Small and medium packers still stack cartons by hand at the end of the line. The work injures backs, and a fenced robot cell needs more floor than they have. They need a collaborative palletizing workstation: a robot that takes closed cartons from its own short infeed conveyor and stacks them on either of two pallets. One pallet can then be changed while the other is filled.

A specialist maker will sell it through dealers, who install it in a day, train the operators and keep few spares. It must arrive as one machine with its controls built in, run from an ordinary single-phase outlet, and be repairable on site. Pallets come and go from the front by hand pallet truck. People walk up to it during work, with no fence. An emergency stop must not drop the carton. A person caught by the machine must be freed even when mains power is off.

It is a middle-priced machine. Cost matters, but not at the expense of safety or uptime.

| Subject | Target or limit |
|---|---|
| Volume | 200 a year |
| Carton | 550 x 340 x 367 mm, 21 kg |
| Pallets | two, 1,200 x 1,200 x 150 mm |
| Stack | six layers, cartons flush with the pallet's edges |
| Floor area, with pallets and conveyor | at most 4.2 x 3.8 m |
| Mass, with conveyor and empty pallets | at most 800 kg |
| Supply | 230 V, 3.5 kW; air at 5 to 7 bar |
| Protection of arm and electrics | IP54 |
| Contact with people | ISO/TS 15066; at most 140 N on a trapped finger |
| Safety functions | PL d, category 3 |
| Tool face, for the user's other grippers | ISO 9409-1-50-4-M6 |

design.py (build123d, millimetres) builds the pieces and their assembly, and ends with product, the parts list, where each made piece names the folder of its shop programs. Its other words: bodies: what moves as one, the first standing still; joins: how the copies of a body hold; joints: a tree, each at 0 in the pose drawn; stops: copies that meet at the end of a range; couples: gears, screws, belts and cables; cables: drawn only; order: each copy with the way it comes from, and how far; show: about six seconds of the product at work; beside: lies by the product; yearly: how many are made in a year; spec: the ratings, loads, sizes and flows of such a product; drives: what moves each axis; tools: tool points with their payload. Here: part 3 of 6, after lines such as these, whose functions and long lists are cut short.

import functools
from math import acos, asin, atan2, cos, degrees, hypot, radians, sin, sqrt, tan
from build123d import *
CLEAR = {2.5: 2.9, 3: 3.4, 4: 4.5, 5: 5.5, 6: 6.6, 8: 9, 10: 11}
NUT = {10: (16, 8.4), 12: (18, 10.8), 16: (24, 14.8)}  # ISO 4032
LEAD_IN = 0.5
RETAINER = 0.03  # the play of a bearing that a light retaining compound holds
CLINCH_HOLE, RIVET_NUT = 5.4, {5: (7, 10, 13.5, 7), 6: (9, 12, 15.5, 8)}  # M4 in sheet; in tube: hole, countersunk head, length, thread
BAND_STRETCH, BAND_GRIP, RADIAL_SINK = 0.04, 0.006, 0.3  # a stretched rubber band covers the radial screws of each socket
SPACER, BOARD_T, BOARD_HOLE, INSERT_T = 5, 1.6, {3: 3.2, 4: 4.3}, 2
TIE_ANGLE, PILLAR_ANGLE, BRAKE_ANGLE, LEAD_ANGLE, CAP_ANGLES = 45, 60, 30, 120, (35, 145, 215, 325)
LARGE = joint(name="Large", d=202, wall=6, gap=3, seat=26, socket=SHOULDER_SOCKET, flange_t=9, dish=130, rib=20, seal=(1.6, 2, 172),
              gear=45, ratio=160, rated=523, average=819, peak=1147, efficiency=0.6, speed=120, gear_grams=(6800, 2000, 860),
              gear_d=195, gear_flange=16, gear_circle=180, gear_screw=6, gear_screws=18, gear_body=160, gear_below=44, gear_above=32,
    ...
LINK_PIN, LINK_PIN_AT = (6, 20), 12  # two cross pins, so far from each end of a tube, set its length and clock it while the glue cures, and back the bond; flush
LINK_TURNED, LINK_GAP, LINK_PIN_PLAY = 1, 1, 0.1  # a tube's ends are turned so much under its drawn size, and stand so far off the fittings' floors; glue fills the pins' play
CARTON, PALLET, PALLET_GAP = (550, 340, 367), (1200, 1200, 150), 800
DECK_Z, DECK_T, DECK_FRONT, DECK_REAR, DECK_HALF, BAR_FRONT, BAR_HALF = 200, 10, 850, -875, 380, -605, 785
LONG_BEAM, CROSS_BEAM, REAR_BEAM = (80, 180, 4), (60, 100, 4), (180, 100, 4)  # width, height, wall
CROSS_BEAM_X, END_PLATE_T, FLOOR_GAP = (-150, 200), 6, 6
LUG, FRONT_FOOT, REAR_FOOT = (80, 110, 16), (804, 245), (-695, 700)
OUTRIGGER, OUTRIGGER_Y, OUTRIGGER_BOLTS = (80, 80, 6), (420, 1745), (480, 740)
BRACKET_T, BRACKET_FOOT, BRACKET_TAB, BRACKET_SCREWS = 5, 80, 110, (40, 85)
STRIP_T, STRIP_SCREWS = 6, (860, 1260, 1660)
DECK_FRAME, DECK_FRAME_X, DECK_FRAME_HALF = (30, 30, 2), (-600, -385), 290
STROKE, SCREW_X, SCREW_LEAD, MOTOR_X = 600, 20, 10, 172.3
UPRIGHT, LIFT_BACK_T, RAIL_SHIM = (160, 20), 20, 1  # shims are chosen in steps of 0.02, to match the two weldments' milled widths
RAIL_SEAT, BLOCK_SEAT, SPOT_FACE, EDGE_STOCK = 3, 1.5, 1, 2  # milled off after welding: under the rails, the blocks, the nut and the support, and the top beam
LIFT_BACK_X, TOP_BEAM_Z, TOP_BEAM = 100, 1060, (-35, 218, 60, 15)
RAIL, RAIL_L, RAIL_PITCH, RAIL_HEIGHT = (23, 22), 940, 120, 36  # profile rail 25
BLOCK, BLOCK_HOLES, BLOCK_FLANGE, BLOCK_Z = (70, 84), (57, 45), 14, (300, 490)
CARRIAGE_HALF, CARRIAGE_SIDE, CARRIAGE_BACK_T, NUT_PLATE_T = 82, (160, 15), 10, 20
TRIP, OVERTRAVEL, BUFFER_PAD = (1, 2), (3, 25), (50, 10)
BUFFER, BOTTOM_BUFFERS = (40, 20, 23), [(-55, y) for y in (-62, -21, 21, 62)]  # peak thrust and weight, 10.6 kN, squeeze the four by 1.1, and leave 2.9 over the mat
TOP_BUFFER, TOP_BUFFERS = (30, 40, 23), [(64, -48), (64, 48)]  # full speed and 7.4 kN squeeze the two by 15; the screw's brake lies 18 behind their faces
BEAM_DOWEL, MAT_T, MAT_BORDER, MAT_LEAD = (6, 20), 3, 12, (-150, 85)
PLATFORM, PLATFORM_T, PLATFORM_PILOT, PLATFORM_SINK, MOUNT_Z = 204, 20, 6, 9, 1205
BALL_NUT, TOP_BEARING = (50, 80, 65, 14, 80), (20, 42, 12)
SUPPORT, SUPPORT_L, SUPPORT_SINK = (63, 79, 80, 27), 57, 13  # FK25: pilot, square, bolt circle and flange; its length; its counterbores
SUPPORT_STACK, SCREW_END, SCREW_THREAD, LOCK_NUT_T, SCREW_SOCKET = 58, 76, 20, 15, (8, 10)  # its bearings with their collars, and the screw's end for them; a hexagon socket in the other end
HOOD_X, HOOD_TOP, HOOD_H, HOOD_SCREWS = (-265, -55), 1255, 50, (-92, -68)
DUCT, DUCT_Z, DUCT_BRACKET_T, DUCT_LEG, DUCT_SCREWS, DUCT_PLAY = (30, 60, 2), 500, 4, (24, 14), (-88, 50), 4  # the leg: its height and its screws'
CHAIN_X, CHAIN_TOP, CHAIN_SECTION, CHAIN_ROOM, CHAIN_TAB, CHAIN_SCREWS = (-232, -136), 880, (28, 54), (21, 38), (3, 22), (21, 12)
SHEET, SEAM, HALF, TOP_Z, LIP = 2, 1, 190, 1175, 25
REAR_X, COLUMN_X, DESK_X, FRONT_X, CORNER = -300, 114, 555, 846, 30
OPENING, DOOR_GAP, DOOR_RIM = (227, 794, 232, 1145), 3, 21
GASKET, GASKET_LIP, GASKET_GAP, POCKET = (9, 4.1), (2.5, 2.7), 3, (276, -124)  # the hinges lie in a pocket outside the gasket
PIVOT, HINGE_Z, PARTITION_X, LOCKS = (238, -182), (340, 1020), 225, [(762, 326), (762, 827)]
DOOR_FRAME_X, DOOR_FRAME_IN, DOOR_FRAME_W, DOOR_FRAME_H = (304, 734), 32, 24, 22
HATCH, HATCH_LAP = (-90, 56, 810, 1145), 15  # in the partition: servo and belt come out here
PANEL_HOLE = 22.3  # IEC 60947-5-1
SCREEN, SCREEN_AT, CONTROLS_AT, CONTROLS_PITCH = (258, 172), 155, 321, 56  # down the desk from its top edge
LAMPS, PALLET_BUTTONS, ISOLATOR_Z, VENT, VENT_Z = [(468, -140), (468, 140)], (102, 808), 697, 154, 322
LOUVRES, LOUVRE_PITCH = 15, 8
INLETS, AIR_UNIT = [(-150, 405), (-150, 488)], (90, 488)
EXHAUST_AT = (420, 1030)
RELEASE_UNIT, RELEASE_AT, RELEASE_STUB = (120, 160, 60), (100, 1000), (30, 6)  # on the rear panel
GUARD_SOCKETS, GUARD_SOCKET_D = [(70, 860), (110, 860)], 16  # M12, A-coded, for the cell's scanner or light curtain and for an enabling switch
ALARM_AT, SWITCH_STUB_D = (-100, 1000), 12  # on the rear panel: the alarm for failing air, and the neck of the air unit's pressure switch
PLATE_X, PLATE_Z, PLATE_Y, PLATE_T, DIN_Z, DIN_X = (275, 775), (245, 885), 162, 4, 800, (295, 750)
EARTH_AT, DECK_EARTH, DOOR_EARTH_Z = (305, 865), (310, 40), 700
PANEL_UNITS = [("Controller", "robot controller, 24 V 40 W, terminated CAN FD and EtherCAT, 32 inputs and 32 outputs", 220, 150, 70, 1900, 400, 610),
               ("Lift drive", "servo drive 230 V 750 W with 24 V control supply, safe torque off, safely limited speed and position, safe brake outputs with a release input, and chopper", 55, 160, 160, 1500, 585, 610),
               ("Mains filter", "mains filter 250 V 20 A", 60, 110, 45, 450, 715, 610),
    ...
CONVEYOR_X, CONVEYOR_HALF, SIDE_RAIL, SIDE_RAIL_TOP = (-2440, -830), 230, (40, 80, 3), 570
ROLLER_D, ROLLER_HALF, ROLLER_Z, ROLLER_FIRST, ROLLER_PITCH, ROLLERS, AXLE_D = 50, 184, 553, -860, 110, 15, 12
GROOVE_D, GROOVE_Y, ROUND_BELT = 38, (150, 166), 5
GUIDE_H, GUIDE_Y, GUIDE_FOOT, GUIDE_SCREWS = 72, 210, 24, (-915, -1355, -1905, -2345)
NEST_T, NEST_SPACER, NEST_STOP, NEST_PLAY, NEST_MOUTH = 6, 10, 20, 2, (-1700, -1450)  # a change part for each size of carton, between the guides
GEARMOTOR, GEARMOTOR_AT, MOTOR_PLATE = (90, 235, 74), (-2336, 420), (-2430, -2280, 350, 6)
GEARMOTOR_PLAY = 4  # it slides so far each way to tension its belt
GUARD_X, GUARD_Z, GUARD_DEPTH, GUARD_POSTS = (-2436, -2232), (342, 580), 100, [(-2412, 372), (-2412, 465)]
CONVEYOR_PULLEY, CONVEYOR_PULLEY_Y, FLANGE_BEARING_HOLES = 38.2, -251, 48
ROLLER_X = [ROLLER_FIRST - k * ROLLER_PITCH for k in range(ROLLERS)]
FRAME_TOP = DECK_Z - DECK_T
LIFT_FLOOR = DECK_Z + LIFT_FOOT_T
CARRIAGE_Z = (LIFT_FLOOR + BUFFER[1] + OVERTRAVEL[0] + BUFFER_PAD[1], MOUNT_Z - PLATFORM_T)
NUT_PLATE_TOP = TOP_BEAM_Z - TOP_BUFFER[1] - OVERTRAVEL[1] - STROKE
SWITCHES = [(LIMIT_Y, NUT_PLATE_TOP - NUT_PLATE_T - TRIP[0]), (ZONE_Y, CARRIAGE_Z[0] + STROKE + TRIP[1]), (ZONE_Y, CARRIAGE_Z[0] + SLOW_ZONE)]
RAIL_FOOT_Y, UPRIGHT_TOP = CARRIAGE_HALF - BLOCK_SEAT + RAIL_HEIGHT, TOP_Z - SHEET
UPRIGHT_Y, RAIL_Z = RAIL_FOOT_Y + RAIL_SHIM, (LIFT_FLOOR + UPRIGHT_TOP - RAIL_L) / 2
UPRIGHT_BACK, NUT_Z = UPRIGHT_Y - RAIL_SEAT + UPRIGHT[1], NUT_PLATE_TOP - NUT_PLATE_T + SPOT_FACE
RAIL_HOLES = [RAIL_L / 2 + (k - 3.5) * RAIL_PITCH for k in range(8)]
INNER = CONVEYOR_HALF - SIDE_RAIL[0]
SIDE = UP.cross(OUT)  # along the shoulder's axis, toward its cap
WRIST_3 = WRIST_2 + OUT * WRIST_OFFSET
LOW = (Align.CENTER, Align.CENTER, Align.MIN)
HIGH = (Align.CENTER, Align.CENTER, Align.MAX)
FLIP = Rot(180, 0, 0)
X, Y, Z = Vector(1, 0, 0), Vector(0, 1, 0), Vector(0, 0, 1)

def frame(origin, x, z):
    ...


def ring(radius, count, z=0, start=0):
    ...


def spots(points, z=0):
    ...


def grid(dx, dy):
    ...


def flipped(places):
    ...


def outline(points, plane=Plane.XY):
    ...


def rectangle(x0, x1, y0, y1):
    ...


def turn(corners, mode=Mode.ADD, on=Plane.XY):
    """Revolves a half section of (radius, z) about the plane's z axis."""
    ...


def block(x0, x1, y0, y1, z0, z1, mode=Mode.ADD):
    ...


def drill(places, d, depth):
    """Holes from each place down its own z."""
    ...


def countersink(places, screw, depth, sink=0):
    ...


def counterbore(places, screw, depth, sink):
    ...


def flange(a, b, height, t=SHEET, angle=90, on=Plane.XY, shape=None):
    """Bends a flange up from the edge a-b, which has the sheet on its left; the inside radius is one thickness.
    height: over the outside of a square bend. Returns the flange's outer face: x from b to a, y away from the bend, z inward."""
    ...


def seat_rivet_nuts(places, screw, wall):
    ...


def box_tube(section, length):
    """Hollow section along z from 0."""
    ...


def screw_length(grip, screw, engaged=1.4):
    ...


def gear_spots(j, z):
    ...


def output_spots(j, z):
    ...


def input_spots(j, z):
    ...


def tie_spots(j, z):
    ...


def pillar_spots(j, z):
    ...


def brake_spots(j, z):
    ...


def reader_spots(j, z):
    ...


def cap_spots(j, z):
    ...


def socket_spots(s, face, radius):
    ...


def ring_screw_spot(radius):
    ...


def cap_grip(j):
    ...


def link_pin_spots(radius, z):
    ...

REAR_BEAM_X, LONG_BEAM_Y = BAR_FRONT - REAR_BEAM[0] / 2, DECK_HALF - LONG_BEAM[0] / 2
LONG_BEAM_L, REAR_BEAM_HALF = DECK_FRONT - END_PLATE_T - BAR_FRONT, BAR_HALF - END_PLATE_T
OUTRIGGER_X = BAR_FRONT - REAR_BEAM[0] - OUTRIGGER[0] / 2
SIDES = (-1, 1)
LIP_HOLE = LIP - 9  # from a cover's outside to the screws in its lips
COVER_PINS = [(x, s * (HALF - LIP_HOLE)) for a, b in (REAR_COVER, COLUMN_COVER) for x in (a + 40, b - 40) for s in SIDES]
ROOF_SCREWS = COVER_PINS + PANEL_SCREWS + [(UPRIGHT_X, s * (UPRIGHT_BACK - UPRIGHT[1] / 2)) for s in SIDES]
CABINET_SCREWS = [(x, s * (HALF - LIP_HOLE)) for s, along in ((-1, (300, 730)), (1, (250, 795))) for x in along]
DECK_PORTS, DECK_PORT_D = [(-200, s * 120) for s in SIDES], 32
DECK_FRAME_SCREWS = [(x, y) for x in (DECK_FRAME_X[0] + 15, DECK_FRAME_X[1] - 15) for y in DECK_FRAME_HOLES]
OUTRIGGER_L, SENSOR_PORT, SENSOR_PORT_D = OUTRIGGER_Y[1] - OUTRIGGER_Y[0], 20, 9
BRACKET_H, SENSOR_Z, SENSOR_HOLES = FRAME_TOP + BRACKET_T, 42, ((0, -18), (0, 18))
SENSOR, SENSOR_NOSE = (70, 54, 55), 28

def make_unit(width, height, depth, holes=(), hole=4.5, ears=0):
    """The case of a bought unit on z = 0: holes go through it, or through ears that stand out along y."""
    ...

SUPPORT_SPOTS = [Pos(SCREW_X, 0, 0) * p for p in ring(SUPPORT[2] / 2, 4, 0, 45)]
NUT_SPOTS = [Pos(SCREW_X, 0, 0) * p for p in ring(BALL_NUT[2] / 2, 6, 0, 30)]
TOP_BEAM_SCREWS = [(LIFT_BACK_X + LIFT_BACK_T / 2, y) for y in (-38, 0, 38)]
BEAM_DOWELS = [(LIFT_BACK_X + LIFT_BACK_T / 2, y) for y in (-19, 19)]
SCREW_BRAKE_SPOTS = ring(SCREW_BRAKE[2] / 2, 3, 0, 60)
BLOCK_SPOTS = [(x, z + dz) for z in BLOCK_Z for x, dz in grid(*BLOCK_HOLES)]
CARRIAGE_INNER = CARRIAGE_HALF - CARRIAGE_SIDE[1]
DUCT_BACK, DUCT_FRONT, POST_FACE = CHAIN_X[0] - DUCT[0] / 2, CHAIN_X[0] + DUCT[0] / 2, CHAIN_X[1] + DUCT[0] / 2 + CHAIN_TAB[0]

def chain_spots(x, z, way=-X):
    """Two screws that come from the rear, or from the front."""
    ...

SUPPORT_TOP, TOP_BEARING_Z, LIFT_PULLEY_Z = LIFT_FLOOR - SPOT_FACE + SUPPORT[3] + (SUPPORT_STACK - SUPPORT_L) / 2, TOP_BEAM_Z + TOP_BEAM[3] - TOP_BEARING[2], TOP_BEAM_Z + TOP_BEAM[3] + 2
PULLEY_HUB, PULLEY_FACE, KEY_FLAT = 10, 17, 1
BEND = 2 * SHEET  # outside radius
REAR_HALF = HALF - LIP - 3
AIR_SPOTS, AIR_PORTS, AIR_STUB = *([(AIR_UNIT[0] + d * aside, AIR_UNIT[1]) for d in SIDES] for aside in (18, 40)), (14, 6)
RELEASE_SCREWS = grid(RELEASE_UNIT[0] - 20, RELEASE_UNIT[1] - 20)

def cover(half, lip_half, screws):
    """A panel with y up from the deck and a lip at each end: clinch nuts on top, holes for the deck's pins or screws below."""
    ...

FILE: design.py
@functools.cache
def make_rear_panel():
    with BuildPart() as panel:
        cover(HALF, REAR_HALF, (-110, 110))
        drill(spots([(y, z - DECK_Z) for y, z in INLETS], SHEET), 20.5, SHEET)
        drill(spots([(y, z - DECK_Z) for y, z in AIR_SPOTS], SHEET), CLEAR[5], SHEET)
        drill(spots([(y, z - DECK_Z) for y, z in AIR_PORTS], SHEET), AIR_STUB[0] + 1, SHEET)
        drill(spots([(RELEASE_AT[0], RELEASE_AT[1] - DECK_Z)], SHEET), RELEASE_STUB[0] + 1, SHEET)
        drill(spots([(RELEASE_AT[0] + y, RELEASE_AT[1] + z - DECK_Z) for y, z in RELEASE_SCREWS], SHEET), CLEAR[5], SHEET)
        drill(spots([(y, z - DECK_Z) for y, z in GUARD_SOCKETS], SHEET), GUARD_SOCKET_D + 0.2, SHEET)
        drill(spots([(ALARM_AT[0], ALARM_AT[1] - DECK_Z)], SHEET), PANEL_HOLE, SHEET)
        drill(spots([(AIR_UNIT[0], AIR_UNIT[1] - DECK_Z)], SHEET), SWITCH_STUB_D + 1, SHEET)
    return panel.part


def cut_lift_openings(t):
    with BuildSketch() as openings:
        RectangleRounded(CARRIAGE_SIDE[0] + 2 * DUCT_PLAY, 2 * (CARRIAGE_HALF + DUCT_PLAY), 3)
        with Locations((CARRIAGE_BACK_T + DUCT_PLAY, 0)):  # a tongue fills the carriage, so that no finger gets past it
            RectangleRounded(CARRIAGE_SIDE[0], 2 * (CARRIAGE_INNER - DUCT_PLAY), 3, mode=Mode.SUBTRACT)
        with Locations((CHAIN_X[0], 0)):
            RectangleRounded(DUCT[0] + 2 * DUCT_PLAY, DUCT[1] + 2 * DUCT_PLAY, 6)
    extrude(openings.sketch, t, mode=Mode.SUBTRACT)


@functools.cache
def make_top_cover():
    with BuildPart() as top:
        block(REAR_X, COLUMN_X, -HALF, HALF, 0, SHEET)
        cut_lift_openings(SHEET)
        drill(spots(ROOF_SCREWS, SHEET), CLEAR[4], SHEET)
        drill(spots([MAT_LEAD], SHEET), 9, SHEET)
    return top.part


@functools.cache
def make_safety_mat():
    """On the top cover, under platform and hood; its dead border, 8 wide, lies outside their edges. A finger that is pressed on it stops the lift within 1."""
    half = PLATFORM / 2 + MAT_BORDER
    with BuildPart() as mat:
        block(HOOD_X[0] - MAT_BORDER, half, -half, half, 0, MAT_T)
        cut_lift_openings(MAT_T)
    return mat.part


CABINET_X, SIDE_END = COLUMN_X + SEAM, FRONT_X - CORNER
SLOPE = DESK_X + TOP_Z  # x + z on the desk's face
DESK = Plane(origin=(DESK_X, 0, TOP_Z), x_dir=(0, 1, 0), z_dir=(1, 0, 1))  # y runs up the slope
FRONT = Plane(origin=(FRONT_X, 0, 0), x_dir=(0, 1, 0), z_dir=(1, 0, 0))
NEAR_SIDE = Plane(origin=(0, -HALF, 0), x_dir=(1, 0, 0), z_dir=(0, -1, 0))
EIGHTH = BEND * tan(radians(22.5))  # what a bend of 45 degrees takes from each leg
CORNER_GAP = 1.5  # filled by the corner weld


def door_outline(grow, rear=None, front=None):
    """The opening, grown all round; rear and front set its upright edges instead."""
    x0, x1, z0, z1 = (v + s * grow for v, s in zip(OPENING, (-1, 1, -1, 1)))
    x0, x1 = rear or x0, front or x1
    slope = SLOPE - (DOOR_RIM + 8 - grow) * sqrt(2)
    return [(x0, z0), (x1, z0), (x1, slope - x1), (slope - z1, z1), (x0, z1)]


@functools.cache
def make_cabinet_side(door):
    """Seen from inside: y is up, and x runs to the front on the blind side, to the rear on the door's."""
    s = -1 if door else 1
    foot, end = DECK_Z + BEND, SIDE_END - CORNER_GAP
    with BuildPart() as side:
        extrude(outline([(s * x, z) for x, z in [(CABINET_X, foot), (end, foot), (end, SLOPE - end), (DESK_X, TOP_Z), (CABINET_X, TOP_Z)]]), SHEET)
        flange(*sorted([(s * CABINET_X, foot), (s * (end - 5), foot)]), LIP)
        drill([Pos(s * x, DECK_Z, LIP_HOLE) * Rot(90, 0, 0) for x, y in CABINET_SCREWS if y * s > 0], CLEAR[6], SHEET)
        if door:
            extrude(outline([(-x, z) for x, z in door_outline(0)]), SHEET, mode=Mode.SUBTRACT)
        else:
            with Locations((*EXHAUST_AT, 0)):
                Box(VENT - 28, VENT - 28, SHEET, align=LOW, mode=Mode.SUBTRACT)
            drill(spots([(EXHAUST_AT[0] + x, EXHAUST_AT[1] + z) for x, z in grid(VENT - 14, VENT - 14)], SHEET), CLINCH_HOLE, SHEET)
    return side.part


CONTROL_SPOTS = [DESK.location * Pos((k - 2) * CONTROLS_PITCH, -CONTROLS_AT, 0) for k in range(5)]
SCREEN_SPOT = DESK.location * Pos(0, -SCREEN_AT, 0)
DESK_PLACE = Pos(0, 0, TOP_Z) * FLIP


@functools.cache
def make_desk():
    """Roof and sloping desk, drawn upside down."""
    half, knee = HALF - SHEET, DESK_X - EIGHTH
    run, cut = (FRONT_X - DESK_X) * sqrt(2) - EIGHTH, CORNER - SHEET
    inward = DESK_PLACE.inverse()
    with BuildPart() as desk:
        extrude(outline(rectangle(CABINET_X, knee, -half, half)), SHEET)
        flange((knee, -half), (knee, half), 0, angle=45,
               shape=[(0, 0), (2 * half, 0), (2 * half, run - cut * sqrt(2)), (2 * half - cut, run), (cut, run), (0, run - cut * sqrt(2))])
        drill(spots(LAMPS, SHEET), PANEL_HOLE, SHEET)
        drill([inward * p for p in CONTROL_SPOTS], PANEL_HOLE, SHEET)
        with Locations(inward * SCREEN_SPOT):
            Box(SCREEN[0] - 14, SCREEN[1] - 14, SHEET, align=HIGH, mode=Mode.SUBTRACT)
    return desk.part


FRONT_TOP = SLOPE - FRONT_X - SHEET * sqrt(2)
FRONT_HOLES = [(s * PALLET_BUTTONS[0], PALLET_BUTTONS[1]) for s in SIDES] + [(0, ISOLATOR_Z)]


@functools.cache
def make_cabinet_front():
    """Seen from inside, y up; its two wings make the cabinet's cut corners."""
    half, wing, low = HALF - CORNER - EIGHTH, CORNER * sqrt(2) - EIGHTH, DECK_Z
    tall, rise = FRONT_TOP - low, wing / sqrt(2)
    with BuildPart() as front:
        extrude(outline(rectangle(-half, half, low, FRONT_TOP)), SHEET)
        flange((half, low), (half, FRONT_TOP), 0, angle=45, shape=[(0, 0), (tall, 0), (tall, wing), (-rise, wing)])
        flange((-half, FRONT_TOP), (-half, low), 0, angle=45, shape=[(0, 0), (tall, 0), (tall + rise, wing), (0, wing)])
        drill(spots(FRONT_HOLES, SHEET), PANEL_HOLE, SHEET)
        with Locations((0, VENT_Z, 0)):
            Box(VENT - 28, VENT - 28, SHEET, align=LOW, mode=Mode.SUBTRACT)
        drill(spots([(x, VENT_Z + z) for x, z in grid(VENT - 14, VENT - 14)], SHEET), CLINCH_HOLE, SHEET)
    return front.part


HINGE_SCREWS = [(PIVOT[1] + y, z + 8) for z in HINGE_Z for y in (26, 44)]
PARTITION_PORTS, PORT_D = [(110, 370), (110, 930)], 60
LOW_WAYS = tuple((9 * (k % 4) - 13.5, 16 * (k // 4) - 8, d) for k, d in enumerate((LARGE.power, LARGE.power, 4, 4, 4, 6, 4), 1)) + ((-4.5, 20, 4),)
HIGH_WAYS = ((10, 10, 10), (-8, -8, 8), (-8, 8, 6), (-20, 0, 6), (-18, 15, 4), (-5, 21, 4),  # mains, servo, its encoder, screw brake, limit switch, mat
             (20, -4, 4), (12, -10, 4), (12, -19, 4), (2, -22, 4))  # the arm's bus, the release of the lift's brakes, both guard sockets
HATCH_SCREWS = [(y, z) for y in (HATCH[0] - HATCH_LAP / 2, HATCH[1] + HATCH_LAP / 2) for z in (HATCH[2], sum(HATCH[2:]) / 2, HATCH[3])]


@functools.cache
def make_partition():
    """x across the cabinet, y up."""
    half = HALF - SHEET
    with BuildPart() as sheet:
        extrude(outline([(LIP - HALF + 1, DECK_Z), (HALF - LIP - 1, DECK_Z), (HALF - LIP - 1, DECK_Z + 6), (half, DECK_Z + 6), (half, TOP_Z - SHEET), (-half, TOP_Z - SHEET),
                         (-half, DECK_Z + 6), (LIP - HALF + 1, DECK_Z + 6)]), SHEET)
        drill(spots(HINGE_SCREWS, SHEET), CLEAR[5], SHEET)
        drill(spots(PARTITION_PORTS, SHEET), PORT_D, SHEET)
        block(*HATCH, 0, SHEET, Mode.SUBTRACT)
        drill(spots(HATCH_SCREWS, SHEET), CLINCH_HOLE, SHEET)
    return sheet.part


@functools.cache
def make_hatch():
    with BuildPart() as hatch:
        block(*(v + s * HATCH_LAP for v, s in zip(HATCH, (-1, 1, -1, 1))), 0, SHEET)
        fillet(hatch.edges().filter_by(Axis.Z), 4)
        drill(spots(HATCH_SCREWS, SHEET), CLEAR[4], SHEET)
    return hatch.part


STOP_LAP = 14  # the door stop reaches so far behind the side, and so far into the opening


@functools.cache
def make_hinge_pocket():
    """y up. One leg stands on the partition; the other reaches the side, and steps back along the door."""
    (x, y), low, high = POCKET, DECK_Z, TOP_Z - SHEET
    reach, (z0, z1) = y + SHEET - BEND - (SHEET - HALF), (high - z for z in OPENING[:1:-1])
    notch = [(high - low, reach - LIP), (high - low - 6, reach - LIP), (high - low - 6, reach)]  # over the side's lip
    with BuildPart() as pocket:
        extrude(outline(rectangle(PARTITION_X, x - BEND, low, high)), SHEET)
        flange((x - BEND, low), (x - BEND, high), 0,
               shape=[(0, 0), (high - low, 0), *notch, (z1, reach), (z1, reach - GASKET_GAP), (z0, reach - GASKET_GAP), (z0, reach), (0, reach)])
    return pocket.part


@functools.cache
def make_door_spacer():
    """Behind four edges of the opening; it sets the door stop back, and so limits the gasket's squeeze."""
    with BuildPart() as spacer:
        extrude(outline(door_outline(STOP_LAP, POCKET[0]) + door_outline(0, POCKET[0])[::-1]), GASKET_GAP)
    return spacer.part


@functools.cache
def make_door_ring(outer, inner, thick):
    """The door stop, and the gasket on it: a closed frame, whose edges lie so far inside the opening."""
    with BuildPart() as part:
        extrude(outline(door_outline(-outer, POCKET[0] + max(outer - 2, 0))), thick)
        extrude(outline(door_outline(-inner, POCKET[0] + inner - 2)), thick, mode=Mode.SUBTRACT)
    return part.part


@functools.cache
def make_door_gasket():
    """The door meets only the narrow rib on its foot: some 250 N close it all round."""
    (width, height), (lip, foot), edge = GASKET, GASKET_LIP, DOOR_GAP + 1
    with BuildPart() as gasket:
        add(make_door_ring(edge, edge + width, foot))
        add(make_door_ring(edge + (width - lip) / 2, edge + (width + lip) / 2, height))
    return gasket.part


LOCK_D = 22


@functools.cache
def make_door():
    with BuildPart() as door:
        extrude(outline(door_outline(-DOOR_GAP)), SHEET)
        drill(spots(LOCKS, SHEET), PANEL_HOLE, SHEET)
    return door.part


DOOR_EARTH = frame((DOOR_FRAME_X[0] - SHEET, SHEET - HALF + DOOR_FRAME_H - 8, DOOR_EARTH_Z), Y, X)
DOOR_FRAME_AT = frame((0, SHEET - HALF, 0), -X, Y)


@functools.cache
def make_door_frame():
    """Seen from inside: a flanged frame that keeps the door flat against its gasket."""
    (x0, x1), w = DOOR_FRAME_X, DOOR_FRAME_W
    corners = [Vector(-x, z) for x, z in door_outline(-DOOR_FRAME_IN, x0, x1)[::-1]]
    with BuildPart() as part:
        extrude(outline([(p.X, p.Y) for p in corners]), SHEET)
        extrude(outline([(-x, z) for x, z in door_outline(-DOOR_FRAME_IN - w, x0 + w, x1 - w)]), SHEET, mode=Mode.SUBTRACT)
        for a, b in zip(corners, corners[1:] + corners[:1]):
            relief = (b - a).normalized() * 3
            flange(tuple(a + relief)[:2], tuple(b - relief)[:2], DOOR_FRAME_H)
        drill([DOOR_FRAME_AT.inverse() * DOOR_EARTH], CLINCH_HOLE, SHEET)
    return part.part


@functools.cache
def make_hinge_leaf(on_door):
    """Concealed pin hinge about z; the door's inner face lies at y = -6, the partition at x = -13."""
    wall = PARTITION_X - PIVOT[0]
    with BuildPart() as leaf:
        if on_door:
            extrude(outline([(-5, -6), (30, -6), (30, 0), (5, 5), (-5, 5)], Plane.XY.offset(16)), 18)
            drill([Pos(0, 0, 34)], 6.1, 18)
        else:
            extrude(outline([(-2, -4), (4, -3), (5, 4), (5, 24), (wall + 10, 24), (wall + 10, 52), (wall, 52), (wall, 17), (-3, 17), (-4, 2)]), 16)
            turn([(0, 16), (3, 16), (3, 34, 0.5), (0, 34)])
            drill([Pos(wall, y - PIVOT[1], 8) * Rot(0, -90, 0) for y, _ in HINGE_SCREWS[:2]], 5, 9)
    return leaf.part


@functools.cache
def make_panel_part(section, plate=0):
    """A lamp, button, lock or inlet for a 22 mm hole; the panel's face is z = 0."""
    with BuildPart() as part:
        turn(list(section))
        if plate:
            Box(plate, plate, 6, align=LOW)
    return part.part


def panel_section(head, behind, d=LOCK_D, bore=0):
    return ((bore / 2, -behind), (d / 2, -behind), (d / 2, 0), *head)


BUTTON = panel_section([(14, 0), (14, 2.5, 1), (9.5, 2.5), (9.5, 1.5), (0, 1.5)], 36)
USB_PORT = panel_section([(11, 0), (11, 8, 1), (0, 8)], 30)
STOP_BUTTON = panel_section([(15, 0), (15, 12), (11, 12), (11, 17), (20, 17), (20, 30, 4), (0, 32)], 50)
LAMP_BASE = panel_section([(24, 0), (24, 28), (0, 28)], 18)
LAMP_DOME = ((0, 28), (23, 28), (23, 38), (20, 45), (13, 50), (0, 52))
ISOLATOR = panel_section([(15, 0), (15, 6), (0, 6)], 60)
ISOLATOR_KNOB, ISOLATOR_BAR = [(0, 6), (25, 6), (25, 16, 2), (0, 16)], (20, 48, 38)
INLET = panel_section([(13, 0), (13, 26, 1), (10, 26), (10, 48), (7, 54), (6.5, 80, 0.5), (5, 80)], 22, 20, 10)
GUARD_SOCKET = ((0, -19), (GUARD_SOCKET_D / 2, -19), (GUARD_SOCKET_D / 2, 0), (10, 0), (10, 4, 0.5), (6, 4), (6, -5), (4.2, -5), (4.2, 3), (0, 3))
LOCK_BODY = panel_section([(15, 0), (15, 4, 1.5), (7.1, 4)], 16, bore=14.2)
ALARM = panel_section([(20, 0), (20, 24, 2), (0, 24)], 16)
CAM_Z, CAM_T = -19.2, 3


@functools.cache
def make_isolator_knob():
    with BuildPart() as knob:
        with BuildSketch(Plane.XY.offset(6)):
            RectangleRounded(*ISOLATOR_BAR[:2], 3)
        extrude(amount=ISOLATOR_BAR[2] - 6)
        turn(ISOLATOR_KNOB)
    return knob.part


@functools.cache
def make_lock_barrel():
    with BuildPart() as barrel:
        turn([(0, CAM_Z + CAM_T), (7, CAM_Z + CAM_T), (7, 3, 0.5), (0, 3)])
        with Locations((0, 0, CAM_Z + CAM_T)):
            Box(8, 8, CAM_T - 0.2, align=HIGH)
        with Locations((0, 0, 3)):
            Box(2.5, 9, 5, align=HIGH, mode=Mode.SUBTRACT)
        drill([Pos(0, 0, CAM_Z + 0.2) * FLIP], 5, 12)
    return barrel.part


@functools.cache
def make_lock_cam():
    """Cranked, so that its tip bears on the back of the door stop; the ramps on its tip draw the door onto its gasket."""
    top, tip = CAM_Z + CAM_T, -2 * SHEET - GASKET_GAP
    with BuildPart() as cam:
        extrude(outline([(-10, CAM_Z), (19, CAM_Z), (19, tip - CAM_T), (29, tip - CAM_T), (29, tip), (16, tip), (16, top), (-10, top)], Plane.XZ), 11, both=True)
        for s in SIDES:
            extrude(outline([(s * 2, tip), (s * 11, tip), (s * 11, tip - 2)], Plane.YZ.offset(16)), 13, mode=Mode.SUBTRACT)
        with Locations((0, 0, top)):
            Box(8.1, 8.1, CAM_T, align=HIGH, mode=Mode.SUBTRACT)
    return cam.part


@functools.cache
def make_screen():
    with BuildPart() as screen:
        Box(*SCREEN, 2.5, align=LOW)
        Box(SCREEN[0] - 15, SCREEN[1] - 15, 45, align=HIGH)
        drill(flipped(spots(SCREEN_CLAMPS, -45)), 4, 10)
    return screen.part


SCREEN_CLAMPS = [(s * (SCREEN[0] / 2 - 18), 0) for s in SIDES]

@functools.cache
def make_screen_clamp():
    """From the screen's back to the desk's underside."""
    with BuildPart() as clamp:
        extrude(outline([(-8, -48), (18, -48), (18, -SHEET), (14, -SHEET), (14, -45), (-8, -45)], Plane.XZ), 30, both=True)
        drill([Pos(0, 0, -45)], CLEAR[4], 3)
    return clamp.part


@functools.cache
def make_vent(depth):
    """Louvred filter grille; with depth, its fan is behind it."""
    with BuildPart() as vent:
        Box(VENT, VENT, 6, align=LOW)
        Box(VENT - 29, VENT - 29, depth, align=HIGH)
        with Locations(*[(0, (k - (LOUVRES - 1) / 2) * LOUVRE_PITCH, 6) for k in range(LOUVRES)]):
            Box(VENT - 32, LOUVRE_PITCH / 2, 6 + depth, align=HIGH, mode=Mode.SUBTRACT)
        counterbore(spots(grid(VENT - 14, VENT - 14), 6), 4, 6, 4)
    return vent.part


def unit_screws(width, height):
    return tuple(grid(width - 30, height + 14)) if width > 100 else ((0, -height / 2 - 7), (0, height / 2 + 7))


def make_panel_unit(width, height, depth):
    return make_unit(width, height, depth, unit_screws(width, height), ears=14)


DIN_SCREWS = [(DIN_X[0] + 5, DIN_Z), (DIN_X[1] - 8, DIN_Z)]


@functools.cache
def make_mounting_plate():
    """Seen from behind: its lips stand on the blind side."""
    t, (x0, x1), (z0, z1) = PLATE_T, PLATE_X, PLATE_Z
    holes = [(x + dx, z + dz) for _, _, w, h, _, _, x, z in PANEL_UNITS for dx, dz in unit_screws(w, h)] + DIN_SCREWS + [EARTH_AT]
    with BuildPart() as plate:
        extrude(outline(rectangle(-x1, -x0, z0, z1)), t)
        flange((-x0, z0), (-x0, z1), HALF - SHEET - PLATE_Y, t)
        flange((-x1, z1), (-x1, z0), HALF - SHEET - PLATE_Y, t)
        drill(spots([(-x, z) for x, z in holes], t), 4, t)
    return plate.part


@functools.cache
def make_din_rail():
    """EN 60715, 35 x 7.5."""
    side = [(13.5, 0), (13.5, 6.5), (17.5, 6.5), (17.5, 7.5), (12.5, 7.5), (12.5, 1)]
    with BuildPart() as rail:
        extrude(outline(side + [(-y, z) for y, z in side[::-1]], Plane.YZ.offset(DIN_X[0] - 3)), DIN_X[1] - DIN_X[0] + 6)
        drill(spots([(x, 0) for x, _ in DIN_SCREWS], 1), CLEAR[4], 1)
    return rail.part


@functools.cache
def make_din_unit(width, height, depth):
    side = [(17.6, 7.5), (17.6, 6.5), (17, 6.5), (17, 6), (18, 4), (19.5, 4), (19.5, 7.5), (height / 2, 7.5), (height / 2, 0.7 * depth), (22.5, 0.7 * depth), (22.5, depth)]
    with BuildPart() as unit:
        extrude(outline(side + [(-y, z) for y, z in side[::-1]], Plane.YZ), width / 2, both=True)
    return unit.part


@functools.cache
def make_air_unit():
    """Shut-off valve, filter, regulator, gauge and pressure switch, outside the rear panel where a hand reaches them; its two ports and the switch's neck pass the panel."""
    with BuildPart() as unit:
        Box(100, 44, 52, align=LOW)
        turn([(0, -95), (5, -95), (5, -85), (20, -85, 5), (20, 40), (15, 40), (15, 70, 2), (0, 70)], on=Plane(origin=(-20, 0, 28), z_dir=Y))  # drain, bowl and knob
        with Locations((-20, 0, 52)):
            Cylinder(20, 14, align=LOW)
        block(22, 38, 22, 44, 8, 48)  # the valve's handle takes a padlock
        with Locations(*[(y - AIR_UNIT[0], 0) for y, _ in AIR_PORTS]):
            Cylinder(AIR_STUB[0] / 2, AIR_STUB[1], align=HIGH)
        Cylinder(SWITCH_STUB_D / 2, AIR_STUB[1], align=HIGH)
        drill(flipped(spots([(y - AIR_UNIT[0], 0) for y, _ in AIR_SPOTS])), 5, 12)
    return unit.part


@functools.cache
def make_release_unit():
    """Its battery opens the brake that its knob selects, in pulses of 0.1 s and only while its key is held over, so that a loaded axis sinks in small steps."""
    depth = RELEASE_UNIT[2]
    with BuildPart() as unit:
        add(make_unit(*RELEASE_UNIT))
        turn([(0, 0), (20, 0), (20, 6), (17, 20, 2), (0, 20)], on=Plane(origin=(0, 30, depth)))
        turn([(0, 0), (14, 0), (14, 10, 1), (0, 10)], on=Plane(origin=(0, -35, depth)))
        with Locations((0, -35, depth + 10)):
            Box(2.5, 9, 5, align=HIGH, mode=Mode.SUBTRACT)
        Cylinder(RELEASE_STUB[0] / 2, RELEASE_STUB[1], align=HIGH)
        drill(flipped(spots(RELEASE_SCREWS)), 5, 12)
    return unit.part


# ================================================================ conveyor
CONVEYOR_L, RAIL_MID = CONVEYOR_X[1] - CONVEYOR_X[0], SIDE_RAIL_TOP - SIDE_RAIL[1] / 2
AXLE_HALF, NOTCH, NOTCH_END, GUIDE_HOLE = INNER + 7, AXLE_D + 0.4, 13, 10
AXLE_COLLAR, NEST_Z = (20, INNER - 1), SIDE_RAIL_TOP + SHEET + NEST_SPACER


@functools.cache
def make_side_rail(side):
    """Along z from the far end, y up. The rollers drop into notches of the inner wall; the drive roller's notch goes through."""
    width, height, wall = SIDE_RAIL
    with BuildPart() as rail:
        box_tube(SIDE_RAIL, CONVEYOR_L)
        for x in ROLLER_X:
            driven = x == ROLLER_X[-1]
            floor = ROLLER_Z - RAIL_MID - AXLE_D / 2 - driven
            with BuildSketch(Plane.XZ.offset(-floor)):
                with Locations((0 if driven else side * width / 2, x - CONVEYOR_X[0])):
                    SlotOverall(2 * width if driven else 2 * NOTCH_END, NOTCH + 2 * driven)
            extrude(amount=-height, mode=Mode.SUBTRACT)
        seat_rivet_nuts([Pos(-side * (GUIDE_Y - GUIDE_HOLE - INNER - width / 2), height / 2, x - CONVEYOR_X[0]) * Rot(-90, 0, 0) for x in GUIDE_SCREWS], 5, wall)
        seat_rivet_nuts([Pos(-side * width / 2, ROLLER_Z - RAIL_MID, ROLLER_X[-1] + d * FLANGE_BEARING_HOLES / 2 - CONVEYOR_X[0]) * Rot(0, -90 * side, 0) for d in SIDES], 6, wall)
    return rail.part


@functools.cache
def make_rail_cap():
    with BuildPart() as cap:
        with BuildSketch():
            RectangleRounded(*SIDE_RAIL[:2], 1.5 * SIDE_RAIL[2])
        extrude(amount=SIDE_RAIL[2])
    return cap.part


@functools.cache
def make_guide(side):
    """x along the conveyor, y up from the rail; the foot bends inward."""
    x0, x1 = sorted(side * x for x in CONVEYOR_X)
    with BuildPart() as guide:
        extrude(outline(rectangle(x0, x1, BEND, GUIDE_H)), SHEET)
        flange((x0, BEND), (x1, BEND), GUIDE_FOOT)
        drill([Pos(side * x, 0, GUIDE_HOLE) * Rot(90, 0, 0) for x in GUIDE_SCREWS], CLEAR[5], SHEET)
        if side > 0:
            countersink(spots([(EYE_X + dx, EYE_Z - SIDE_RAIL_TOP) for dx, _ in EYE_HOLES], SHEET), 3, SHEET)
            drill(spots([(EYE_X, EYE_Z - SIDE_RAIL_TOP)], SHEET), 12.5, SHEET)
    return guide.part


EYE_X, EYE_Z, EYE_HOLES = -1000, 612, ((-13, 0), (13, 0))


@functools.cache
def make_roller(driven):
    """Two grooves at one end take the round belts; a driven roller is one with its shaft."""
    r, bore = ROLLER_D / 2, 0 if driven else AXLE_D / 2 + 0.1
    grooves = [p for y in GROOVE_Y for p in ((r, y - 4.5), (GROOVE_D / 2, y - 3), (GROOVE_D / 2, y + 3), (r, y + 4.5))]
    with BuildPart() as roller:
        turn([(bore, -ROLLER_HALF), (r, -ROLLER_HALF, 2), *grooves, (r, ROLLER_HALF, 2), (bore, ROLLER_HALF)])
        if driven:
            end = CONVEYOR_PULLEY_Y - 30
            turn([(0, end), (AXLE_D / 2, end), (AXLE_D / 2, CONVEYOR_HALF + 18), (0, CONVEYOR_HALF + 18)])
            block(AXLE_D / 2 - KEY_FLAT, AXLE_D, -AXLE_D, AXLE_D, end, CONVEYOR_PULLEY_Y, Mode.SUBTRACT)
    return roller.part


@functools.cache
def make_roller_axle():
    """Its collars run against the side rails, and leave it 1 of end float on a seat of 7."""
    collar, end, r = AXLE_COLLAR[0] / 2, AXLE_COLLAR[1], AXLE_D / 2
    half = [(r, ROLLER_HALF + 0.3), (collar, ROLLER_HALF + 0.3), (collar, end), (r, end), (r, AXLE_HALF), (0, AXLE_HALF)]
    with BuildPart() as axle:
        turn([(radius, -z) for radius, z in half[::-1]] + half)
    return axle.part


NEST_SCREWS = [(x, s * (GUIDE_Y - GUIDE_HOLE)) for x in GUIDE_SCREWS[:2] for s in SIDES]


@functools.cache
def make_carton_nest():
    """Its two arms funnel the carton under the gripper, and its cross bar stops it there."""
    stop, middle, half = round(WRIST_3.X + CARTON[0] / 2 + 1), round(WRIST_3.Y), GUIDE_Y - SHEET - 0.5
    arms = [[(stop, middle + s * (CARTON[1] / 2 + NEST_PLAY)), (NEST_MOUTH[1], middle + s * (CARTON[1] / 2 + NEST_PLAY)), (NEST_MOUTH[0], s * (half - 3)),
             (NEST_MOUTH[0], s * half), (stop + NEST_STOP, s * half)] for s in SIDES]
    with BuildPart() as nest:
        extrude(outline(arms[0] + arms[1][::-1]), NEST_T)
        drill(spots(NEST_SCREWS, NEST_T), CLEAR[5] + 0.5, NEST_T)
    return nest.part


@functools.cache
def make_flange_bearing():
    with BuildPart() as unit:
        with BuildSketch():
            SlotOverall(63, 16)
            Circle(17)
        extrude(amount=6)
        Cylinder(17, 13, align=LOW)
        drill([Pos(0, 0, 13)], 20.2, 13)
        drill(ring(FLANGE_BEARING_HOLES / 2, 2, 6), CLEAR[6], 6)
    return unit.part


GEARMOTOR_CIRCLE = GEARMOTOR[2] * sqrt(2)
GEARMOTOR_SPOTS = [(GEARMOTOR_AT[0] + x, GEARMOTOR_AT[1] + z) for x, z in grid(GEARMOTOR[2], GEARMOTOR[2])]


@functools.cache
def make_motor_plate():
    x0, x1, z0, t = MOTOR_PLATE
    with BuildPart() as plate:
        block(x0, x1, z0, SIDE_RAIL_TOP - SIDE_RAIL[1], 0, t)
        with BuildSketch():
            for points, d in (([GEARMOTOR_AT], 36.3), (GEARMOTOR_SPOTS, CLEAR[6])):
                with Locations(*points):
                    SlotOverall(d + 2 * GEARMOTOR_PLAY, d, rotation=90)
        extrude(amount=t, mode=Mode.SUBTRACT)
        drill(spots(GUARD_POSTS, t), CLEAR[6], t)
    return plate.part


@functools.cache
def make_guard():
    """A tray, seen from inside."""
    x0, x1, z0, z1 = -GUARD_X[1] + BEND, -GUARD_X[0] - BEND, GUARD_Z[0] + BEND, GUARD_Z[1] - BEND
    with BuildPart() as guard:
        extrude(outline(rectangle(x0, x1, z0, z1)), SHEET)
        for a, b in (((x0 + 2, z0), (x1 - 2, z0)), ((x1, z0 + 2), (x1, z1 - 2)), ((x1 - 2, z1), (x0 + 2, z1)), ((x0, z1 - 2), (x0, z0 + 2))):
            flange(a, b, GUARD_DEPTH - 1)
    return guard.part


def guard_post_section():
    return [(0, 0), (7, 0, LEAD_IN), (7, GUARD_DEPTH - SHEET, LEAD_IN), (0, GUARD_DEPTH - SHEET)]


@functools.cache
def make_guard_post():
    with BuildPart() as post:
        turn(guard_post_section())
        drill([Pos(0, 0, GUARD_DEPTH - SHEET)], 6, 15)
    return post.part


# ================================================================ where each copy stands, what it moves with, and when it is fitted
PLACES, BODIES, JOINS, ORDER, JOINTS, COUPLES, DRIVES, STOPS, CABLES = {}, {"frame": []}, [], [], [], [], [], [], []
SCREW_NAMES = {"ISO4762": "Cap screw", "ISO10642": "Sunk screw", "ISO7380": "Button screw", "ISO4026": "Set screw"}


def numbers(vector):
    return [round(v, 5) for v in vector]


def point(place, *local):
    return (place * Pos(*local)).position


def heading(place, *local):
    return point(place, *(local or (0, 0, 1))) - place.position


def put(piece, body, *places):
    known = PLACES.setdefault(piece, [])
    names = [f"{piece}-{len(known) + k + 1}" for k in range(len(places))]
    known += places
    BODIES.setdefault(body, []).extend(names)
    return names


class Stage:
    """A group that is built aside; without a name, the station itself."""

    def __init__(self, name=None, body="frame"):
        self.name, self.body, self.steps = name, body, []

    def step(self, names, way=None, travel=400, **more):
        move = {"from": numbers(way), "travel": travel} if way is not None else {}
        if "path" in more:
            more["path"] = [numbers(v) for v in more["path"]]
        self.steps.append({"put": list(names), **move, **more})

    def fit(self, piece, place, way=None, travel=400, body=None, to=(), how=None, **more):
        name, = put(piece, body or self.body, place)
        self.step([name], way, travel, **more)
        JOINS.extend([name, other, how] for other in ([to] if isinstance(to, str) else to))
        return name

    def fit_all(self, piece, places, travel=60, body=None):
        """Copies that each come down their own z; those that come the same way share a step."""
        names, ways = put(piece, body or self.body, *places), {}
        for name, place in zip(names, places):
            ways.setdefault(tuple(round(v, 4) + 0.0 for v in heading(place)), []).append(name)
        for way, same in ways.items():
            self.step(same, way, travel)
        return names

    def screws(self, standard, d, length, places, body=None, travel=None):
        return self.fit_all(f"{SCREW_NAMES[standard]} M{d}x{length}", places, travel or length + 30, body)

    def take(self, group, way=None, travel=400, **more):
        ORDER.append({"group": group.name, "steps": group.steps})
        self.step(["@" + group.name], way, travel, **more)


def hinge(name, on, moves, place, **more):
    JOINTS.append({"name": name, "type": "hinge", "on": on, "moves": moves, "at": numbers(place.position), "axis": numbers(heading(place)), **more})


def fit_clinch_nuts(stage, sheet, places, aside=None):
    """places: on the sheet's far face. aside: the way out from under a lip."""
    names = put("Clinch nut", stage.body, *places)
    stage.step(names, path=[heading(places[0]) * 8, aside * 60]) if aside else stage.step(names, heading(places[0]), 40)
    JOINS.extend([name, sheet, "press"] for name in names)


def fit_rivet_nuts(stage, screw, tube, places):
    JOINS.extend([name, tube, "crimp"] for name in stage.fit_all(f"Rivet nut M{screw}", places))


def fit_grommet(stage, piece, place, wall, body=None):
    stage.fit(piece, place, heading(place), 30, body, wall, "press")


def close_socket(stage, s, face, body, host):
    grip = (s.step - s.spigot) / 2 - RADIAL_SINK
    stage.screws("ISO10642", s.screw, screw_length(grip, s.screw), socket_spots(s, face, s.step / 2 - RADIAL_SINK), body)
    stage.fit(f"{s.name} band", face * Pos(0, 0, -s.band), body=body, to=host, how="press", in_place="opened")


def close_cap(stage, title, j, face, body):
    cap = Stage(f"{title} cap", body)
    lid = cap.fit(f"{j.name} cap", face)
    cap.fit(f"{j.name} cap insert", face * Pos(j.insert[2], 0, j.cap_h - INSERT_T), heading(face), 30, to=lid, how="glue")
    cap.fit(f"{j.name} cap seal", face * Pos(0, 0, -0.4 * j.cord), -heading(face), 30)
    stage.take(cap, heading(face), 60)
    stage.screws("ISO4762", j.cap_screw, screw_length(cap_grip(j), j.cap_screw), [face * p for p in cap_spots(j, cap_grip(j))], body)


def fit_encoder_ring(stage, piece, place, shaft, body):
    stage.fit(piece, place, heading(place), 40, body)
    stage.screws("ISO4026", 3, 5, [place * ring_screw_spot(shaft / 2 + 5)], body, 100)


def build_joint(title, housing, h, at, out, body, out_body):
    """One joint as a group. at: its housing's place; out: the same axis, clocked as the link on its output."""
    j, n, back, rotor_body = h.joint, h.joint.name, heading(at), f"{title} rotor"
    g, on = Stage(f"{title} joint", body), lambda places: [at * p for p in places]
    case, output, wave = put(f"{n} reducer housing", body, at) + put(f"{n} reducer output", out_body, out) + put(f"{n} reducer input", rotor_body, at)
    g.step([case, output, wave])
    shaft = g.fit(f"{n} rotor shaft", at, back, 150, rotor_body)
    g.screws("ISO4762", j.input_screw, screw_length(j.rotor_end - j.input_end, j.input_screw, 1.2), on(input_spots(j, j.rotor_end)), rotor_body, 120)
    casing = g.fit(f"{n} motor casing", at, back, 150)
    stator, rotor = put(f"{n} stator", body, at * Pos(0, 0, j.stack_z)) + put(f"{n} rotor", rotor_body, at * Pos(0, 0, j.rotor_z))
    g.step([stator, rotor] + put(f"{n} winding", body, at * Pos(0, 0, j.stack_z) * FLIP, at * Pos(0, 0, j.stack_end)), back, 150)
    inner, outer = put(f"{n} rotor bearing inner", rotor_body, at * Pos(0, 0, j.plate_z)) + put(f"{n} rotor bearing outer", body, at * Pos(0, 0, j.plate_z))
    g.step([inner, outer], back, 80)
    g.fit(f"{n} wave washer", at * Pos(0, 0, j.plate_z + j.bearing[2]), back, 80)
    g.fit(f"{n} brake plate", at, back, 80)
    JOINS.extend([[stator, casing, "glue"], [rotor, shaft, "glue"], [inner, shaft, "press"]])
    g.screws("ISO4762", j.tie, screw_length(j.brake_z - j.gear_rear, j.tie, 1.3), on(tie_spots(j, j.brake_z)), travel=120)
    g.fit(f"{n} brake key", at, heading(at, 1, 0, 0), 100, rotor_body)
    g.step(put(f"{n} brake", body, at) + put(f"{n} brake hub", rotor_body, at), back, 60)
    g.screws("ISO4762", j.brake_screw, screw_length(j.brake_t, j.brake_screw), on(brake_spots(j, j.brake_z + j.brake_t)))
    fit_encoder_ring(g, f"{n} motor ring", at * Pos(0, 0, j.hub_end), j.tail_d, rotor_body)
    g.fit(f"{n} dowel", out * Pos(j.out_circle / 2, 0, j.out_face - j.dowel), -back, 40, out_body, output, "press")
    spindle = Stage(f"{title} output", out_body)
    flange_copy = spindle.fit(f"{n} output flange", out)
    tube = spindle.fit(f"{n} cable tube", out, back, 40, to=flange_copy, how="press")
    spindle.fit(f"{n} tube liner", out, back, 220, to=tube, how="snap")
    g.take(spindle, -back, 220)
    g.screws("ISO4762", j.out_screw, screw_length(j.flange_t, j.out_screw), [out * p for p in flipped(output_spots(j, j.flange_floor))], out_body)
    fit_encoder_ring(g, f"{n} output ring", out * Pos(0, 0, j.shaft_end + 1), j.tube_bearing[0] - RETAINER, out_body)
    g.fit_all(f"{n} pillar", on(pillar_spots(j, j.brake_z)))
    casting = g.fit(housing, at, back, 220)
    g.screws("ISO4762", j.gear_screw, screw_length(j.gear_flange, j.gear_screw), on(flipped(gear_spots(j, j.seat - j.gear_flange))))
    g.fit(f"{n} nose ring", at, -back, 60, to=case if j.face else casting, how="glue")  # bedded in silicone sealant, which closes its seams and lets it be prised off
    head = Stage(f"{title} reader", body)
    bracket = head.fit(f"{n} encoder bracket", at)
    head.fit(f"{n} reader", at, -back, 30)
    head.screws("ISO4762", 2.5, 6, on(flipped(reader_spots(j, j.bracket_z - 2.4))))
    g.take(head, back, 90)
    inner, outer = put(f"{n} tube bearing inner", out_body, out * Pos(0, 0, j.bracket_z + 2)) + put(f"{n} tube bearing outer", body, at * Pos(0, 0, j.bracket_z + 2))
    g.step([inner, outer], back, 90)
    JOINS.append([outer, bracket, "glue"])  # the tube slides in its bearing, which lifts off with the bracket
    g.fit(f"{n} heat pad", at * Rot(0, 0, LEAD_ANGLE) * Pos(0, 0, j.bracket_end), back, 60, to=bracket, how="glue")
    g.fit_all(f"{n} spacer", on(pillar_spots(j, j.bracket_end)))
    g.fit(f"{n} drive board", at * Pos(0, 0, j.board_z), back, 60)
    g.screws("ISO4762", j.pillar, screw_length(j.board_z + BOARD_T - j.bracket_z, j.pillar), on(pillar_spots(j, j.board_z + BOARD_T)))
    g.fit(f"{n} wear ring", out * Pos(0, 0, -j.seal[0]), -back, 60, out_body)
    g.fit(f"{n} gap seal", out * Pos(0, 0, -j.seal[0] - j.seal[1]), -back, 60, out_body)
    hinge(rotor_body, body, rotor_body, at)
    COUPLES.append({"follows": rotor_body, "drive": title, "ratio": -j.ratio, "between": [wave, output], "unit": True})
    DRIVES.append({"joint": title, "by": [stator, rotor], "rated": j.drive_rated, "peak": j.peak, "speed": j.speed, "brake": True})
    return g


def build_link(title, body, root, tip, start, way, span, names):
    """A tube bonded and pinned into its two fittings; start and span: the faces of the two housings' branches."""
    g, ends = Stage(title, body), (frame(start, SIDE, way), frame(start + way * span, SIDE, -way))
    first = g.fit(names[0], ends[0])
    tube = g.fit(names[1], frame(start + way * (root.length - root.seat + LINK_GAP), SIDE, way), way, 80, to=first, how="glue")
    last = g.fit(names[2], ends[1], way, 80, to=tube, how="glue")
    for fitting, f, end in zip((first, last), (root, tip), ends):
        places = link_pin_spots(f.d / 2 - 0.2 - LINK_PIN[1], f.length - f.seat + LINK_GAP + LINK_PIN_AT)
        JOINS.extend([pin, fitting, "press"] for pin in g.fit_all("Link pin", [end * p for p in places]))
    return g


station = Stage()

# ---------------------------------------------------------------- base: welded upside down on its deck
base = Stage("base")
deck = base.fit("Deck", Pos(0, 0, FRAME_TOP))
rear = base.fit("Rear beam", frame((REAR_BEAM_X, -REAR_BEAM_HALF, FRAME_TOP - REAR_BEAM[1] / 2), -X, Y), -Z, to=deck, how="weld")
beams = [base.fit("Long beam", frame((BAR_FRONT, s * LONG_BEAM_Y, FRAME_TOP - LONG_BEAM[1] / 2), Y, X), -Z, to=(deck, rear), how="weld") for s in SIDES]
for x in CROSS_BEAM_X:
    base.fit("Cross beam", frame((x, LONG_BEAM[0] - DECK_HALF, FRAME_TOP - CROSS_BEAM[1] / 2), -X, Y), -Z, to=[deck, *beams], how="weld")
front = base.fit("Front plate", frame((DECK_FRONT - END_PLATE_T, 0, (FRAME_TOP + FLOOR_GAP) / 2), Y, X), X, to=[deck, *beams], how="weld")
FRONT_LUG_Z, REAR_LUG_Z = 40, FRAME_TOP - REAR_BEAM[1] - LUG[2]
FEET = [(x, s * y, z) for (x, y), z in ((FRONT_FOOT, FRONT_LUG_Z), (REAR_FOOT, REAR_LUG_Z)) for s in SIDES]
for s in SIDES:
    base.fit("Beam cap", frame((REAR_BEAM_X, s * REAR_BEAM_HALF, FRAME_TOP - REAR_BEAM[1] / 2), X, Y * s), Y * s, to=rear, how="weld")
for foot_at, holders in zip(FEET, [(front, beams[0]), (front, beams[1]), rear, rear]):
    base.fit("Foot lug", Pos(*foot_at), -Z, to=holders, how="weld")


def level(stage, piece, thread, places):
    """Levelling feet, each with a lock nut under its lug."""
    for x, y, z in places:
        foot = Stage(f"{piece.lower()} {len(PLACES.get(piece, ())) + 1}")
        foot.fit(piece, Pos(x, y, 0))
        foot.fit(f"Nut M{thread}", Pos(x, y, z - NUT[thread][1]), Z, 120)
        stage.take(foot, -Z, 150)


level(base, "Base foot", 16, FEET[2:])
for x, y, z in FEET[:2]:  # in front the skirt closes the way under the lugs: these lock nuts lie on top
    base.fit("Base foot", Pos(x, y, 0), -Z, 150)
    base.fit("Nut M16", Pos(x, y, z + LUG[2]), Z, 200)
    fit_grommet(base, "Deck plug", Pos(x, y, DECK_Z), deck)
for s in SIDES:
    outrigger = base.fit("Outrigger", frame((OUTRIGGER_X, s * OUTRIGGER_Y[0], FRAME_TOP - OUTRIGGER[1] / 2), X * -s, Y * s), -X)
    base.screws("ISO10642", 10, 30, [Pos(OUTRIGGER_X, s * y, DECK_Z) for y in OUTRIGGER_BOLTS])
    base.fit_all("Nut M10", [Pos(OUTRIGGER_X, s * y, FRAME_TOP - OUTRIGGER[2]) * FLIP for y in OUTRIGGER_BOLTS], 120)
    fit_grommet(base, "Outrigger grommet", Pos(OUTRIGGER_X, s * (OUTRIGGER_Y[1] - SENSOR_PORT), FRAME_TOP - OUTRIGGER[1]) * FLIP, outrigger)
    base.fit("Stop strip", frame((OUTRIGGER_X + OUTRIGGER[0] / 2, 0, FRAME_TOP - OUTRIGGER[1] / 2), Y * s, X), X)
    base.screws("ISO10642", 5, 12, [frame((OUTRIGGER_X + OUTRIGGER[0] / 2 + STRIP_T, s * y, FRAME_TOP - OUTRIGGER[1] / 2), Y, X) for y in STRIP_SCREWS])
    web = frame((OUTRIGGER_X, s * (OUTRIGGER_Y[1] + 2 * BRACKET_T), 0), X * s, Y * -s)
    end = Stage(f"floor bracket {s + 2}")
    end.fit("Floor bracket", web)
    end.fit("Pallet sensor", web * Pos(0, SENSOR_Z, BRACKET_T) * Rot(0, 0, 90 - 90 * s), Y * -s)
    end.screws("ISO4762", 4, 60, [web * Pos(x, SENSOR_Z + y, BRACKET_T + SENSOR[2]) for x, y in SENSOR_HOLES])
    base.take(end, Y * s, 200)
    base.screws("ISO7380", 6, 12, [Pos(OUTRIGGER_X, s * (OUTRIGGER_Y[1] - y), BRACKET_H) for y in BRACKET_SCREWS])
for piece, place in zip(("Near deck grommet", "Far deck grommet"), spots(DECK_PORTS, DECK_Z)):
    fit_grommet(base, piece, place, deck)
JOINS.extend([pin, deck, "press"] for pin in base.fit_all("Cover pin", spots(COVER_PINS, DECK_Z - 8)))
station.take(base)

tray, bar = Stage("deck frame"), DECK_FRAME[0]
bars = [tray.fit("Deck frame end", frame((DECK_FRAME_X[0], bar / 2 - DECK_FRAME_HALF, DECK_Z + bar / 2), Y, X))]
sides = [tray.fit("Deck frame bar", frame((x, bar - DECK_FRAME_HALF, DECK_Z + bar / 2), -X, Y), Z, to=bars, how="weld") for x, _ in DECK_FRAME_SCREWS[::2]]
tray.fit("Deck frame end", frame((DECK_FRAME_X[0], DECK_FRAME_HALF - bar / 2, DECK_Z + bar / 2), Y, X), Z, to=sides, how="weld")
station.take(tray, Z)
station.screws("ISO4762", 6, 10, spots(DECK_FRAME_SCREWS, DECK_Z + DECK_FRAME[2]))

# ---------------------------------------------------------------- lift
lift = Stage("lift")
lift_foot = lift.fit("Lift foot", Pos(0, 0, DECK_Z))
uprights = [lift.fit("Upright", place, Z, to=lift_foot, how="weld") for place in (Pos(0, -UPRIGHT_Y, UPRIGHT_TOP) * FLIP, Pos(0, UPRIGHT_Y, LIFT_FLOOR))]
lift_back = lift.fit("Lift back", frame((LIFT_BACK_X + LIFT_BACK_T, 0, LIFT_FLOOR), Z, -X), X, to=[lift_foot, *uprights], how="weld")
post = lift.fit("Chain post", Pos(POST_FACE + DUCT[0] / 2, 0, LIFT_FLOOR), Z, 1000, to=lift_foot, how="weld")
fit_rivet_nuts(lift, 5, post, chain_spots(POST_FACE, CHAIN_TOP + CHAIN_SCREWS[1]))
JOINS.extend([pin, lift_back, "press"] for pin in lift.fit_all("Beam dowel", spots(BEAM_DOWELS, TOP_BEAM_Z - BEAM_DOWEL[1] / 2)))
LIMIT_X = CARRIAGE_SIDE[0] / 2 + 2
for y, z in SWITCHES:
    switch = Stage(f"limit switch {z}")
    switch.fit("Limit switch", frame((LIMIT_X, y, z), Y, X))
    switch.fit("Switch nut", frame((LIFT_BACK_X + LIFT_BACK_T, y, z), Y, X), X, 60)
    lift.take(switch, X, 100)
    lift.fit("Switch nut", frame((LIFT_BACK_X, y, z), Y, -X), -X, 60)
SCREW_AXIS = Pos(SCREW_X, 0, 0)
SCREW_AT = SCREW_AXIS * Rot(0, 0, 12)
lift.step(put("Screw support", "frame", SCREW_AXIS * Pos(0, 0, LIFT_FLOOR - SPOT_FACE)) + put("Screw support ring", "lift screw", SCREW_AXIS * Pos(0, 0, SUPPORT_TOP - SUPPORT_STACK)), Z, 1000)
lift.screws("ISO4762", 8, 30, [Pos(0, 0, LIFT_FLOOR - SPOT_FACE + SUPPORT[3] - SUPPORT_SINK) * p for p in SUPPORT_SPOTS], travel=1000)
bottom_buffers = lift.fit_all("Buffer", spots(BOTTOM_BUFFERS, LIFT_FLOOR), 1000)

carriage = Stage("carriage", "carriage")
back_plate = carriage.fit("Carriage back", frame((-CARRIAGE_SIDE[0] / 2, 0, sum(CARRIAGE_Z) / 2), Z, X))
cheeks = [carriage.fit("Carriage side", Pos(0, s * (CARRIAGE_INNER + CARRIAGE_SIDE[1] / 2), CARRIAGE_Z[0]) * Rot(0, 0, 90 - 90 * s), Y * s, to=back_plate, how="weld") for s in SIDES]
nut_plate = carriage.fit("Nut plate", Pos(0, 0, NUT_PLATE_TOP - NUT_PLATE_T), X, to=[back_plate, *cheeks], how="weld")
buffer_pad = carriage.fit("Buffer pad", Pos((BUFFER_PAD[0] - CARRIAGE_SIDE[0]) / 2, 0, CARRIAGE_Z[0] - BUFFER_PAD[1]), -Z, to=[back_plate, *cheeks], how="weld")
for s in SIDES:
    rail_at = Pos(0, s * RAIL_FOOT_Y, 0) * Rot(0, 0, 90 + 90 * s)
    carriage.step(put("Lift rail", "frame", rail_at * Pos(0, 0, RAIL_Z)) + put("Rail block", "carriage", *[rail_at * Pos(0, 0, z) for z in BLOCK_Z]), Y * s)
    carriage.screws("ISO4762", 6, 25, [rail_at * Pos(x, RAIL_HEIGHT - BLOCK_FLANGE, z) * Rot(90, 0, 0) for x, z in BLOCK_SPOTS])
ball_screw, ball_nut = put("Ball screw", "lift screw", SCREW_AT) + put("Ball nut", "carriage", SCREW_AXIS * Pos(0, 0, NUT_Z))
carriage.step([ball_screw, ball_nut], -Z, 950)
carriage.screws("ISO4762", 8, 30, flipped([Pos(0, 0, NUT_Z - BALL_NUT[3]) * p for p in NUT_SPOTS]), travel=280)
lift.take(carriage, Z, 1000)
lift.step(put("Rail shim", "frame", *[frame((0, s * RAIL_FOOT_Y, RAIL_Z), Z, Y * s) for s in SIDES]), Z, 1000)
lift.screws("ISO4762", 6, 30, [frame((0, s * UPRIGHT_BACK, RAIL_Z + z), X, Y * s) for s in SIDES for z in RAIL_HOLES])
lift.fit("Screw lock nut", SCREW_AXIS * Pos(0, 0, SUPPORT_TOP - SUPPORT_STACK - LOCK_NUT_T), -Z, 60, "lift screw")
lift.fit("Screw key", SCREW_AT, heading(SCREW_AT, 1, 0, 0), 30, "lift screw")
lift.step(put("Screw brake", "frame", SCREW_AXIS) + put("Screw brake hub", "lift screw", SCREW_AT), Z, 200)

head = Stage("top beam")
top_beam = head.fit("Top beam", Pos(0, 0, TOP_BEAM_Z))
top_buffers = head.fit_all("Top buffer", flipped(spots(TOP_BUFFERS, TOP_BEAM_Z)))
lift.take(head, Z, 200)
lift.screws("ISO4762", 10, 30, spots(TOP_BEAM_SCREWS, TOP_BEAM_Z + TOP_BEAM[3]), travel=140)
lift.screws("ISO4762", 4, 25, [Pos(SCREW_X, 0, TOP_BEAM_Z + TOP_BEAM[3]) * p for p in SCREW_BRAKE_SPOTS], travel=140)
inner, outer = put("Top bearing inner", "lift screw", SCREW_AXIS * Pos(0, 0, TOP_BEARING_Z)) + put("Top bearing outer", "frame", SCREW_AXIS * Pos(0, 0, TOP_BEARING_Z))
lift.step([inner, outer], Z, 150)
JOINS.extend([[inner, ball_screw, "press"], [outer, top_beam, "press"]])
